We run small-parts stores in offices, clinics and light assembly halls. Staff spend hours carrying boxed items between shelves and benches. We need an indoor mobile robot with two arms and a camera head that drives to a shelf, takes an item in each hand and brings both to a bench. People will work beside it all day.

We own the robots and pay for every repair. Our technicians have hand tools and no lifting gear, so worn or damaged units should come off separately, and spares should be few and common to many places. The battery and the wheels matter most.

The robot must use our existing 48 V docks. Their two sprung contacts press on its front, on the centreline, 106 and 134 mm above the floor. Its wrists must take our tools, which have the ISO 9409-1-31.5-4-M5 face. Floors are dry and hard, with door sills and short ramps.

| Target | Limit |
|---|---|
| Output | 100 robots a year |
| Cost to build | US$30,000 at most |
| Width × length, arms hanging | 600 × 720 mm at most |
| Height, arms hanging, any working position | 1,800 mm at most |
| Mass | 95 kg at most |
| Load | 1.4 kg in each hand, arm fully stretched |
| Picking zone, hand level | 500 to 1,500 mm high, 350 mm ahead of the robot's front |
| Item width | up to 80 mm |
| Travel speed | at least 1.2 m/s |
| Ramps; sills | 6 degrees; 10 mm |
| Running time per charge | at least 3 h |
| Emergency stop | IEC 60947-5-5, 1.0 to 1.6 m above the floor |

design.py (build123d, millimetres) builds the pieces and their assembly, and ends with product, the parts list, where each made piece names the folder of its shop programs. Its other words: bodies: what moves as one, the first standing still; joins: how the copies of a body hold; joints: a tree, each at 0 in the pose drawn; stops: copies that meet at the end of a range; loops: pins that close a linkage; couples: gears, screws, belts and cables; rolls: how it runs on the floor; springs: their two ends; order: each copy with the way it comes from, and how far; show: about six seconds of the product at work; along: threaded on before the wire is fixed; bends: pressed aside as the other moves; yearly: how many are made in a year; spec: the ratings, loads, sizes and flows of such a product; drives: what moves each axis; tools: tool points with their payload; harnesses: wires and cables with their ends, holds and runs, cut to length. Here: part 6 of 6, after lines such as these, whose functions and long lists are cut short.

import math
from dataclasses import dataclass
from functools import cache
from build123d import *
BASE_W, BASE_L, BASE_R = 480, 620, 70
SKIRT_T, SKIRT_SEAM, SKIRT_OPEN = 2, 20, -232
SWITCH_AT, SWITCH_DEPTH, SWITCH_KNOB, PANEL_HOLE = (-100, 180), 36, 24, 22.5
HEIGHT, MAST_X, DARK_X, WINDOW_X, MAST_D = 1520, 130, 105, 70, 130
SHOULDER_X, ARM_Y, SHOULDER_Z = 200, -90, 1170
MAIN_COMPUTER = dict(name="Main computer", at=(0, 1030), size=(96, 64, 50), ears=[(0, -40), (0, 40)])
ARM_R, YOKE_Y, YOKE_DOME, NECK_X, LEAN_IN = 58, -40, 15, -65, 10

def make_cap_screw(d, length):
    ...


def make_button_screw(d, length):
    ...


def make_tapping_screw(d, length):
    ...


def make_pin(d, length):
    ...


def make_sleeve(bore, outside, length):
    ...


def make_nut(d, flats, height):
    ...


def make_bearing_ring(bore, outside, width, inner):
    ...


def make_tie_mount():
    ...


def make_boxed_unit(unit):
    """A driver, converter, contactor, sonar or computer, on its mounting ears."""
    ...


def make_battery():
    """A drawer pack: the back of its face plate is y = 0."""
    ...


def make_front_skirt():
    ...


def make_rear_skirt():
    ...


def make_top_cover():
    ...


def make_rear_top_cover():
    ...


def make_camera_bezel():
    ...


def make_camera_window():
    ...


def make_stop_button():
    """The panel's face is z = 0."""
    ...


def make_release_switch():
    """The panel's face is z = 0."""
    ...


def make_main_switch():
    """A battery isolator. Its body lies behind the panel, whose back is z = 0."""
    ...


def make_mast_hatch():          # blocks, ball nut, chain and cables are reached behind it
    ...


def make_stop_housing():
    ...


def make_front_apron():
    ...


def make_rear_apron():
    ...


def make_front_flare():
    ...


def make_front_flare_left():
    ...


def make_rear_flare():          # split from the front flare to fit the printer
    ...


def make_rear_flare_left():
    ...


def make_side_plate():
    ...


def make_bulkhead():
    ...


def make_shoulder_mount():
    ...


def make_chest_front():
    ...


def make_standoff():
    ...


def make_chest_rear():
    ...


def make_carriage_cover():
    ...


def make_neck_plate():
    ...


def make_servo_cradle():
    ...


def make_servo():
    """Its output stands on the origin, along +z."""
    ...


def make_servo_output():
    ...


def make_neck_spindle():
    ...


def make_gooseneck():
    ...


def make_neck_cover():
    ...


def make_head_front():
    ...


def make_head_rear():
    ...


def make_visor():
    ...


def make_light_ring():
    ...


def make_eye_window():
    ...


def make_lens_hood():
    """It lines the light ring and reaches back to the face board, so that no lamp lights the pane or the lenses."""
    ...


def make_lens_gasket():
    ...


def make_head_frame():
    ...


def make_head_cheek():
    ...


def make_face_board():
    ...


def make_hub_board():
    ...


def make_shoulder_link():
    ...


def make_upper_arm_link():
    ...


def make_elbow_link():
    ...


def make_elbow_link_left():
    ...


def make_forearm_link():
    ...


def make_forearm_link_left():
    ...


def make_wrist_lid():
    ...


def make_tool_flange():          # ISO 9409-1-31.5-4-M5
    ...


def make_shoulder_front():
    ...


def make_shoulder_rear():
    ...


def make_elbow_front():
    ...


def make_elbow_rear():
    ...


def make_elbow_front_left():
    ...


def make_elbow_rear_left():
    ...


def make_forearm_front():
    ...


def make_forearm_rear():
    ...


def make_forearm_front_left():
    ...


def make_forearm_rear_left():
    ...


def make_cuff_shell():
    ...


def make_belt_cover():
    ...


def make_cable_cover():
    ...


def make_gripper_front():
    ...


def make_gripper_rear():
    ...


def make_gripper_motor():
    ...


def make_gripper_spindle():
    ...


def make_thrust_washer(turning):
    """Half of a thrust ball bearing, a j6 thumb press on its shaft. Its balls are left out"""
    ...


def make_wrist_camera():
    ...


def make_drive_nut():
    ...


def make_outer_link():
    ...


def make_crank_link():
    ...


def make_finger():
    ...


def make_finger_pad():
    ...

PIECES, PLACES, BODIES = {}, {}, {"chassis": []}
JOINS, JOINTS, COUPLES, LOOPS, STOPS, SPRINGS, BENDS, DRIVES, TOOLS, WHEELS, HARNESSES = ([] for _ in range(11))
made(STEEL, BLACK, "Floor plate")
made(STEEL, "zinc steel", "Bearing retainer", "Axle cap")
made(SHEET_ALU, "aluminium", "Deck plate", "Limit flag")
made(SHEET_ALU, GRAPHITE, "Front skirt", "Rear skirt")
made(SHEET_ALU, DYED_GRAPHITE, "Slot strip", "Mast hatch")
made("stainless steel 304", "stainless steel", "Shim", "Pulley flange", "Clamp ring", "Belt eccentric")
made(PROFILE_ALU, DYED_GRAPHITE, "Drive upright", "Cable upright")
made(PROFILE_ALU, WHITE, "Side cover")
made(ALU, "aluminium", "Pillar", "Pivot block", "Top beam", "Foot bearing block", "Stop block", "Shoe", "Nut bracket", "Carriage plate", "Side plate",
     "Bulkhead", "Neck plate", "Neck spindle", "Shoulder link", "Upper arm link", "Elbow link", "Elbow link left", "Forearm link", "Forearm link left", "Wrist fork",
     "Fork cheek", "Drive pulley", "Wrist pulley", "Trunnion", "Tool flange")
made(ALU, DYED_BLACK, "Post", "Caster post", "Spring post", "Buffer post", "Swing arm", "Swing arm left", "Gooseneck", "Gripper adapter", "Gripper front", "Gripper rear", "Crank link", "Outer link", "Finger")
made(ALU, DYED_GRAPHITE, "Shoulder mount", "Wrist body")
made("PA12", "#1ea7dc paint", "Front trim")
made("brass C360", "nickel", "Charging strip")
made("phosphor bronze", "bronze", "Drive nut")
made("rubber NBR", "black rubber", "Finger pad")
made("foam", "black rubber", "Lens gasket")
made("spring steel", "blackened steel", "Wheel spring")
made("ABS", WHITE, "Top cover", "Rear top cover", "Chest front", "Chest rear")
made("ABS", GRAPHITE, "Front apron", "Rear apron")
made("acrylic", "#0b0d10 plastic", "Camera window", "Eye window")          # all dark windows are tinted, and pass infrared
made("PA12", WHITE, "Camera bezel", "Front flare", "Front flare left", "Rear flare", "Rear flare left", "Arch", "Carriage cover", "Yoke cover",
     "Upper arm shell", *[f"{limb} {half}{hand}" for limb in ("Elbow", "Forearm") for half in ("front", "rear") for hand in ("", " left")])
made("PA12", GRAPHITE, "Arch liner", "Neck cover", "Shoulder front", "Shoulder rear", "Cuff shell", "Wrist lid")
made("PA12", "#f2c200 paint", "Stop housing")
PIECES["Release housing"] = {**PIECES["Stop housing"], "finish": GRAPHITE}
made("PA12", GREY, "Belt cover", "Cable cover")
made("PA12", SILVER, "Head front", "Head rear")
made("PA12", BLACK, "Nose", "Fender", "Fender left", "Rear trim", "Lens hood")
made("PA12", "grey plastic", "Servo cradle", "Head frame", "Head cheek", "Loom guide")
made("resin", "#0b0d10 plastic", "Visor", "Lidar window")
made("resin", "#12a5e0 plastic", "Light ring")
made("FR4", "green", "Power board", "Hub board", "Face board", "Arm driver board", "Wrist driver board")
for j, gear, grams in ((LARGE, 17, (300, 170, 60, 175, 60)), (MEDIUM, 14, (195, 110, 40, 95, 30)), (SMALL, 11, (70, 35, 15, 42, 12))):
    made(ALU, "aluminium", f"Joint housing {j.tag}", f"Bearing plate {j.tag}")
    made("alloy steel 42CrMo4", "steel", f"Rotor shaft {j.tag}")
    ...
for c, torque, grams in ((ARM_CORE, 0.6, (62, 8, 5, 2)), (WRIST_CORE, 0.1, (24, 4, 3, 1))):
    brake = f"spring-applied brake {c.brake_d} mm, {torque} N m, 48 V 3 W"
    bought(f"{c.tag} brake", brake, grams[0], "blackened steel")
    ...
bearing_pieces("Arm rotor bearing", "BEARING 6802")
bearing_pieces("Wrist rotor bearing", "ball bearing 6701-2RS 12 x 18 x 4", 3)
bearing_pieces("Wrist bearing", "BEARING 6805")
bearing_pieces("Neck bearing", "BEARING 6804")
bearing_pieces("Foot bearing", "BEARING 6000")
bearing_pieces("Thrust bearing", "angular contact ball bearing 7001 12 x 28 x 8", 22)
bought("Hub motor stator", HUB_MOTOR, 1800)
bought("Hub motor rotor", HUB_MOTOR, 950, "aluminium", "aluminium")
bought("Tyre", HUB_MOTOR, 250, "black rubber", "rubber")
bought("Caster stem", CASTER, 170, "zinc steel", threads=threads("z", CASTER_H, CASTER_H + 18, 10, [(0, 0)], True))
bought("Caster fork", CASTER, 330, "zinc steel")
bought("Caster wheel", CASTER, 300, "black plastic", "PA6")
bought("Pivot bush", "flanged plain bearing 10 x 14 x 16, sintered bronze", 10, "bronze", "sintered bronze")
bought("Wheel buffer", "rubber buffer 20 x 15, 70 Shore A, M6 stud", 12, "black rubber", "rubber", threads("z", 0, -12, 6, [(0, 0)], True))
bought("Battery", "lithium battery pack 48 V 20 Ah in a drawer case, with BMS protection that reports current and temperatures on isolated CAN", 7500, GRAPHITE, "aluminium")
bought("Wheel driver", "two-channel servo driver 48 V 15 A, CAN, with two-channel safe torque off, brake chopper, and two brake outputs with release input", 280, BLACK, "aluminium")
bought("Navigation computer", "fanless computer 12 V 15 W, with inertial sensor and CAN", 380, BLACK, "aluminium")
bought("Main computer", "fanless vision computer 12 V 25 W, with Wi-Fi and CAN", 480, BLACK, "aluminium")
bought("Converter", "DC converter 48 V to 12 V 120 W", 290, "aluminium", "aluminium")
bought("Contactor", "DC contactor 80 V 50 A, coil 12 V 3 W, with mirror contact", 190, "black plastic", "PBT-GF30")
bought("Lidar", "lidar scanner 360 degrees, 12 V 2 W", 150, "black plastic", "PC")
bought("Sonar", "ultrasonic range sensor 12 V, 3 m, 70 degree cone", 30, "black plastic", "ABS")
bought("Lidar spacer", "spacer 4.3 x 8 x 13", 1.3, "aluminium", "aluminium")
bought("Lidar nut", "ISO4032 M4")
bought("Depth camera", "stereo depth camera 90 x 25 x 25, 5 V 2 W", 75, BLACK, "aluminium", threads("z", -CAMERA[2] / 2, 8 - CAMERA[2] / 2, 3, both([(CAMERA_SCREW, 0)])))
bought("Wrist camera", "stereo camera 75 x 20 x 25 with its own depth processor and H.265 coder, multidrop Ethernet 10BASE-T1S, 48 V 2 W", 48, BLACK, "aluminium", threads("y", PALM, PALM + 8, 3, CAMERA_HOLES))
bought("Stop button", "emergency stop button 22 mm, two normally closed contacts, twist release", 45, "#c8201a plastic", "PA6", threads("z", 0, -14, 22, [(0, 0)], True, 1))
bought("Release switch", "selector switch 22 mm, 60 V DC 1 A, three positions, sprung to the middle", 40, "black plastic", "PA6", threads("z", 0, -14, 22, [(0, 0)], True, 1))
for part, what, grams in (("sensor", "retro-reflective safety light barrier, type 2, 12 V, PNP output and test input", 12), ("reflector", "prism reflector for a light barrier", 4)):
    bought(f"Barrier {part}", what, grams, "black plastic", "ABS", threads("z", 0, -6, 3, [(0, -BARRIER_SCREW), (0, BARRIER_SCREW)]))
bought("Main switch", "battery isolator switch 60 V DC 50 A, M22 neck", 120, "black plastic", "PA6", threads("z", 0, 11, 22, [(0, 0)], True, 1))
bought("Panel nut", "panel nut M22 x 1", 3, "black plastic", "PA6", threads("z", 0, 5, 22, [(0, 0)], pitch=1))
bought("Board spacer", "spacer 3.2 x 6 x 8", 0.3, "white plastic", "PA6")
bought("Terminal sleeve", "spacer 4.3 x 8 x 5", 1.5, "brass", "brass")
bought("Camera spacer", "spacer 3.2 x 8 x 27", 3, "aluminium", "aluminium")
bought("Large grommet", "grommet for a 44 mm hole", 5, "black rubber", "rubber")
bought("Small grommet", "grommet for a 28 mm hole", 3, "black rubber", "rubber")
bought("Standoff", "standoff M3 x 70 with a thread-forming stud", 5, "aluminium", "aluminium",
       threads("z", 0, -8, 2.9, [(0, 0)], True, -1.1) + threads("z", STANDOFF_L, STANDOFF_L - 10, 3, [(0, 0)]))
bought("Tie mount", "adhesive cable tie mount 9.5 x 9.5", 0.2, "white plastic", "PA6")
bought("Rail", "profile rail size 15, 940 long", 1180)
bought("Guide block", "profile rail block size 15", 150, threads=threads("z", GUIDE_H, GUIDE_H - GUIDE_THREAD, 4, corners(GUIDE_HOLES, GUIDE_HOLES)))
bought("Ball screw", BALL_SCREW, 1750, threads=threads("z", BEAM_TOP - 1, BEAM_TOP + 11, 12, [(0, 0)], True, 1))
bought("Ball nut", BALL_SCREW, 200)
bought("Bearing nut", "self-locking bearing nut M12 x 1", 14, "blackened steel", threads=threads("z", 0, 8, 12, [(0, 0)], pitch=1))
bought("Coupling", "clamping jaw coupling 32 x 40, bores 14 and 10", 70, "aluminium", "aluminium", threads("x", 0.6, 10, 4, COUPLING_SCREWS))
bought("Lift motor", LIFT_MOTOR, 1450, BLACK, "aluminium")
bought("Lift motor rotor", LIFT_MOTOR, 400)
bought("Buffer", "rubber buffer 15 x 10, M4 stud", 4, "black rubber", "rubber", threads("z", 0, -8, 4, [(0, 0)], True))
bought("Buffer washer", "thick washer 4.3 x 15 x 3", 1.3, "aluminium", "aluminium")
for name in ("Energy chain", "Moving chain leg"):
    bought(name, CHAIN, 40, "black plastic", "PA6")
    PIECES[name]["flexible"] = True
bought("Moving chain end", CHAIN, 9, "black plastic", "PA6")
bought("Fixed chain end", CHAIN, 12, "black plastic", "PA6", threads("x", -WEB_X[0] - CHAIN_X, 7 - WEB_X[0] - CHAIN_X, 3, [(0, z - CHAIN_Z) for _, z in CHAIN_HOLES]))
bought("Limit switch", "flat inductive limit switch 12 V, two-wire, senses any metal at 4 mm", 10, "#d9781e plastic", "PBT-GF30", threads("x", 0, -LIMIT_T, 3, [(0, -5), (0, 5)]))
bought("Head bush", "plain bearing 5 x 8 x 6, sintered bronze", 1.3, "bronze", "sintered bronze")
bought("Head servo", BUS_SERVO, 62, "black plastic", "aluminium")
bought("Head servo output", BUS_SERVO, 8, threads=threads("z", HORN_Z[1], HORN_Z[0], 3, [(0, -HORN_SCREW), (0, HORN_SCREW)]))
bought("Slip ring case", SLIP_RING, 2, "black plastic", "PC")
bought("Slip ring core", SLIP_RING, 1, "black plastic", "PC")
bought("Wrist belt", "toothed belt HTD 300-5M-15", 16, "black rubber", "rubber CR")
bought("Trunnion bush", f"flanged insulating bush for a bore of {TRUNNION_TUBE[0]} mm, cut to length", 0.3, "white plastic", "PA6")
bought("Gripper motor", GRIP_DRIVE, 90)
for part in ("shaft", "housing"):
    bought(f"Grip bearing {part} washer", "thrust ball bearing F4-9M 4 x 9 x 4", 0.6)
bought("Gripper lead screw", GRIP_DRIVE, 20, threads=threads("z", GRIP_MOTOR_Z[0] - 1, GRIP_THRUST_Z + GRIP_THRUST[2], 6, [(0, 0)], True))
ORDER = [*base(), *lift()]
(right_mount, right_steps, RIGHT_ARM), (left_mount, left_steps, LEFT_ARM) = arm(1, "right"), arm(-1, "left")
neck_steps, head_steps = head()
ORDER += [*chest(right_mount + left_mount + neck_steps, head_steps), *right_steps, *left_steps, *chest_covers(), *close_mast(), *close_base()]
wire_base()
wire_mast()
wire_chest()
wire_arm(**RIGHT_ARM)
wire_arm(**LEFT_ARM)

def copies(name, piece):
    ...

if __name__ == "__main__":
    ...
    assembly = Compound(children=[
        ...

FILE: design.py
        *copies("Gripper rear", make_gripper_rear()),  # Gripper rear
        *copies("Gripper front", make_gripper_front()),  # Gripper front
        *copies("Wrist camera", make_wrist_camera()),  # Wrist camera
        *copies("Gripper motor", make_gripper_motor()),  # Gripper motor
        *copies("Gripper lead screw", make_gripper_spindle()),  # Gripper lead screw
        *copies("Drive nut", make_drive_nut()),  # Drive nut
        *copies("Pin 3x12", make_pin(3, 12)),  # Pin 3x12
        *copies("Pin 3x24", make_pin(3, 24)),  # Pin 3x24
        *copies("Grip bearing shaft washer", make_thrust_washer(turning=True)),  # Grip bearing shaft washer
        *copies("Grip bearing housing washer", make_thrust_washer(turning=False)),  # Grip bearing housing washer
        *copies("Crank link", make_crank_link()),  # Crank link
        *copies("Outer link", make_outer_link()),  # Outer link
        *copies("Finger", make_finger()),  # Finger
        *copies("Pin 3x16", make_pin(3, 16)),  # Pin 3x16
        *copies("Finger pad", make_finger_pad()),  # Finger pad
        *copies("Shoulder mount", make_shoulder_mount()),  # Shoulder mount
        *copies("Cap screw M3x25", make_cap_screw(3, 25)),  # Cap screw M3x25
        *copies("Shoulder link", make_shoulder_link()),  # Shoulder link

        *copies("Upper arm link", make_upper_arm_link()),  # Upper arm link
        *copies("Elbow link", make_elbow_link()),  # Elbow link
        *copies("Forearm link", make_forearm_link()),  # Forearm link
        *copies("Shoulder front", make_shoulder_front()),  # Shoulder front
        *copies("Shoulder rear", make_shoulder_rear()),  # Shoulder rear
        *copies("Cap screw M3x10", make_cap_screw(3, 10)),  # Cap screw M3x10
        *copies("Tapping screw 2.9x9.5", make_tapping_screw(2.9, 9.5)),  # Tapping screw 2.9x9.5
        *copies("Cap screw M3x20", make_cap_screw(3, 20)),  # Cap screw M3x20
        *copies("Tapping screw 2.9x16", make_tapping_screw(2.9, 16)),  # Tapping screw 2.9x16
        *copies("Cap screw M2.5x16", make_cap_screw(2.5, 16)),  # Cap screw M2.5x16
        *copies("Tool flange", make_tool_flange()),  # Tool flange
        *copies("Cap screw M2.5x20", make_cap_screw(2.5, 20)),  # Cap screw M2.5x20
        *copies("Wrist lid", make_wrist_lid()),  # Wrist lid
        *copies("Cuff shell", make_cuff_shell()),  # Cuff shell
        *copies("Belt cover", make_belt_cover()),  # Belt cover
        *copies("Cable cover", make_cable_cover()),  # Cable cover
        *copies("Elbow front", make_elbow_front()),  # Elbow front
        *copies("Elbow rear", make_elbow_rear()),  # Elbow rear
        *copies("Forearm front", make_forearm_front()),  # Forearm front
        *copies("Forearm rear", make_forearm_rear()),  # Forearm rear
        *copies("Elbow link left", make_elbow_link_left()),  # Elbow link left
        *copies("Forearm link left", make_forearm_link_left()),  # Forearm link left
        *copies("Elbow front left", make_elbow_front_left()),  # Elbow front left
        *copies("Elbow rear left", make_elbow_rear_left()),  # Elbow rear left
        *copies("Forearm front left", make_forearm_front_left()),  # Forearm front left
        *copies("Forearm rear left", make_forearm_rear_left()),  # Forearm rear left
        *copies("Head servo", make_servo()),  # Head servo
        *copies("Head servo output", make_servo_output()),  # Head servo output
        *copies("Neck plate", make_neck_plate()),  # Neck plate
        *copies("Neck spindle", make_neck_spindle()),  # Neck spindle
        *copies("Gooseneck", make_gooseneck()),  # Gooseneck
        *copies("Neck bearing inner ring", make_bearing_ring(20, 32, 7, inner=True)),  # Neck bearing inner ring
        *copies("Neck bearing outer ring", make_bearing_ring(20, 32, 7, inner=False)),  # Neck bearing outer ring
        *copies("Head front", make_head_front()),  # Head front
        *copies("Visor", make_visor()),  # Visor
        *copies("Light ring", make_light_ring()),  # Light ring
        *copies("Eye window", make_eye_window()),  # Eye window
        *copies("Lens hood", make_lens_hood()),  # Lens hood
        *copies("Lens gasket", make_lens_gasket()),  # Lens gasket
        *copies("Head cheek", make_head_cheek()),  # Head cheek
        *copies("Head bush", make_sleeve(5.03, 8, 6)),  # Head bush
        *copies("Pin 5x14", make_pin(5, 14)),  # Pin 5x14
        *copies("Servo cradle", make_servo_cradle()),  # Servo cradle
        *copies("Head frame", make_head_frame()),  # Head frame
        *copies("Face board", make_face_board()),  # Face board
        *copies("Neck cover", make_neck_cover()),  # Neck cover
        *copies("Cap screw M3x8", make_cap_screw(3, 8)),  # Cap screw M3x8
        *copies("Head rear", make_head_rear()),  # Head rear
        *copies("Side plate", make_side_plate()),  # Side plate
        *copies("Bulkhead", make_bulkhead()),  # Bulkhead
        *copies("Main computer", make_boxed_unit(MAIN_COMPUTER)),  # Main computer
        *copies("Hub board", make_hub_board()),  # Hub board
        *copies("Cap screw M4x20", make_cap_screw(4, 20)),  # Cap screw M4x20
        *copies("Chest rear", make_chest_rear()),  # Chest rear
        *copies("Chest front", make_chest_front()),  # Chest front
        *copies("Standoff", make_standoff()),  # Standoff
        *copies("Carriage cover", make_carriage_cover()),  # Carriage cover
        *copies("Stop housing", make_stop_housing()),  # Stop housing
        *copies("Stop button", make_stop_button()),  # Stop button
        *copies("Release housing", make_stop_housing()),  # Release housing
        *copies("Release switch", make_release_switch()),  # Release switch
        *copies("Panel nut", make_nut(22, 27, 5)),  # Panel nut
        *copies("Mast hatch", make_mast_hatch()),  # Mast hatch
        *copies("Rear skirt", make_rear_skirt()),  # Rear skirt
        *copies("Main switch", make_main_switch()),  # Main switch
        *copies("Battery", make_battery()),  # Battery
        *copies("Button screw M4x16", make_button_screw(4, 16)),  # Button screw M4x16
        *copies("Front skirt", make_front_skirt()),  # Front skirt
        *copies("Button screw M4x10", make_button_screw(4, 10)),  # Button screw M4x10
        *copies("Rear top cover", make_rear_top_cover()),  # Rear top cover
        *copies("Button screw M4x25", make_button_screw(4, 25)),  # Button screw M4x25
        *copies("Lidar spacer", make_sleeve(4.3, 8, 13)),  # Lidar spacer
        *copies("Lidar nut", make_nut(4, 7, 3.2)),  # Lidar nut
        *copies("Rear apron", make_rear_apron()),  # Rear apron
        *copies("Rear flare", make_rear_flare()),  # Rear flare
        *copies("Rear flare left", make_rear_flare_left()),  # Rear flare left
        *copies("Top cover", make_top_cover()),  # Top cover
        *copies("Camera bezel", make_camera_bezel()),  # Camera bezel
        *copies("Camera window", make_camera_window()),  # Camera window
        *copies("Front apron", make_front_apron()),  # Front apron
        *copies("Front flare", make_front_flare()),  # Front flare
        *copies("Front flare left", make_front_flare_left()),  # Front flare left
        *copies("Tie mount", make_tie_mount()),  # Tie mount
    ])


def reach(pitch, roll, elbow, twist, wrist, tool, grip):
    pose = {"shoulder pitch": pitch, "shoulder roll": roll, "arm roll": twist / 3, "elbow bend": elbow, "forearm roll": twist, "wrist bend": wrist, "tool roll": tool}
    return {**{f"{side} {joint}": s * angle for s, side in ((1, "right"), (-1, "left")) for joint, angle in pose.items()}, "right grip": grip, "left grip": grip}


product = {
    "name": "Dual-arm mobile manipulator robot",
    "yearly": 100,
    "pieces": PIECES, "bodies": BODIES, "joins": JOINS, "joints": JOINTS, "stops": STOPS, "loops": LOOPS, "couples": COUPLES, "springs": SPRINGS, "bends": BENDS,
    "drives": DRIVES, "tools": TOOLS, "harnesses": HARNESSES, "order": ORDER,
    "rolls": {"along": [0, -1, 0], "wheels": WHEELS},
    "show": [{"move": {"roll": 300, "head yaw": 25, **reach(10, 15, -70, 0, 0, 0, 0)}, "seconds": 1.5},
             {"move": {"lift": -220, "head yaw": 0, "head pitch": 25, **reach(-35, 10, -45, 30, -30, 60, 18)}, "seconds": 1.5},
             {"move": {"right grip": 4, "left grip": 4}, "seconds": 1.4},
             {"move": {"lift": 60, "head pitch": -5, **reach(-60, 35, -75, -45, 45, -90, 4)}, "seconds": 1.9},
             {"move": {"roll": 0, "lift": 0, "head pitch": 0, **reach(0, 0, 0, 0, 0, 0, 0)}, "seconds": 1.5}],
    "spec": {"size": [2 * (SHOULDER_X + ARM_R), BASE_L - SKIRT_T + SWITCH_KNOB, HEIGHT], "grams": 85000, "volts": 48, "watts": 270, "run_hours": 3},
}
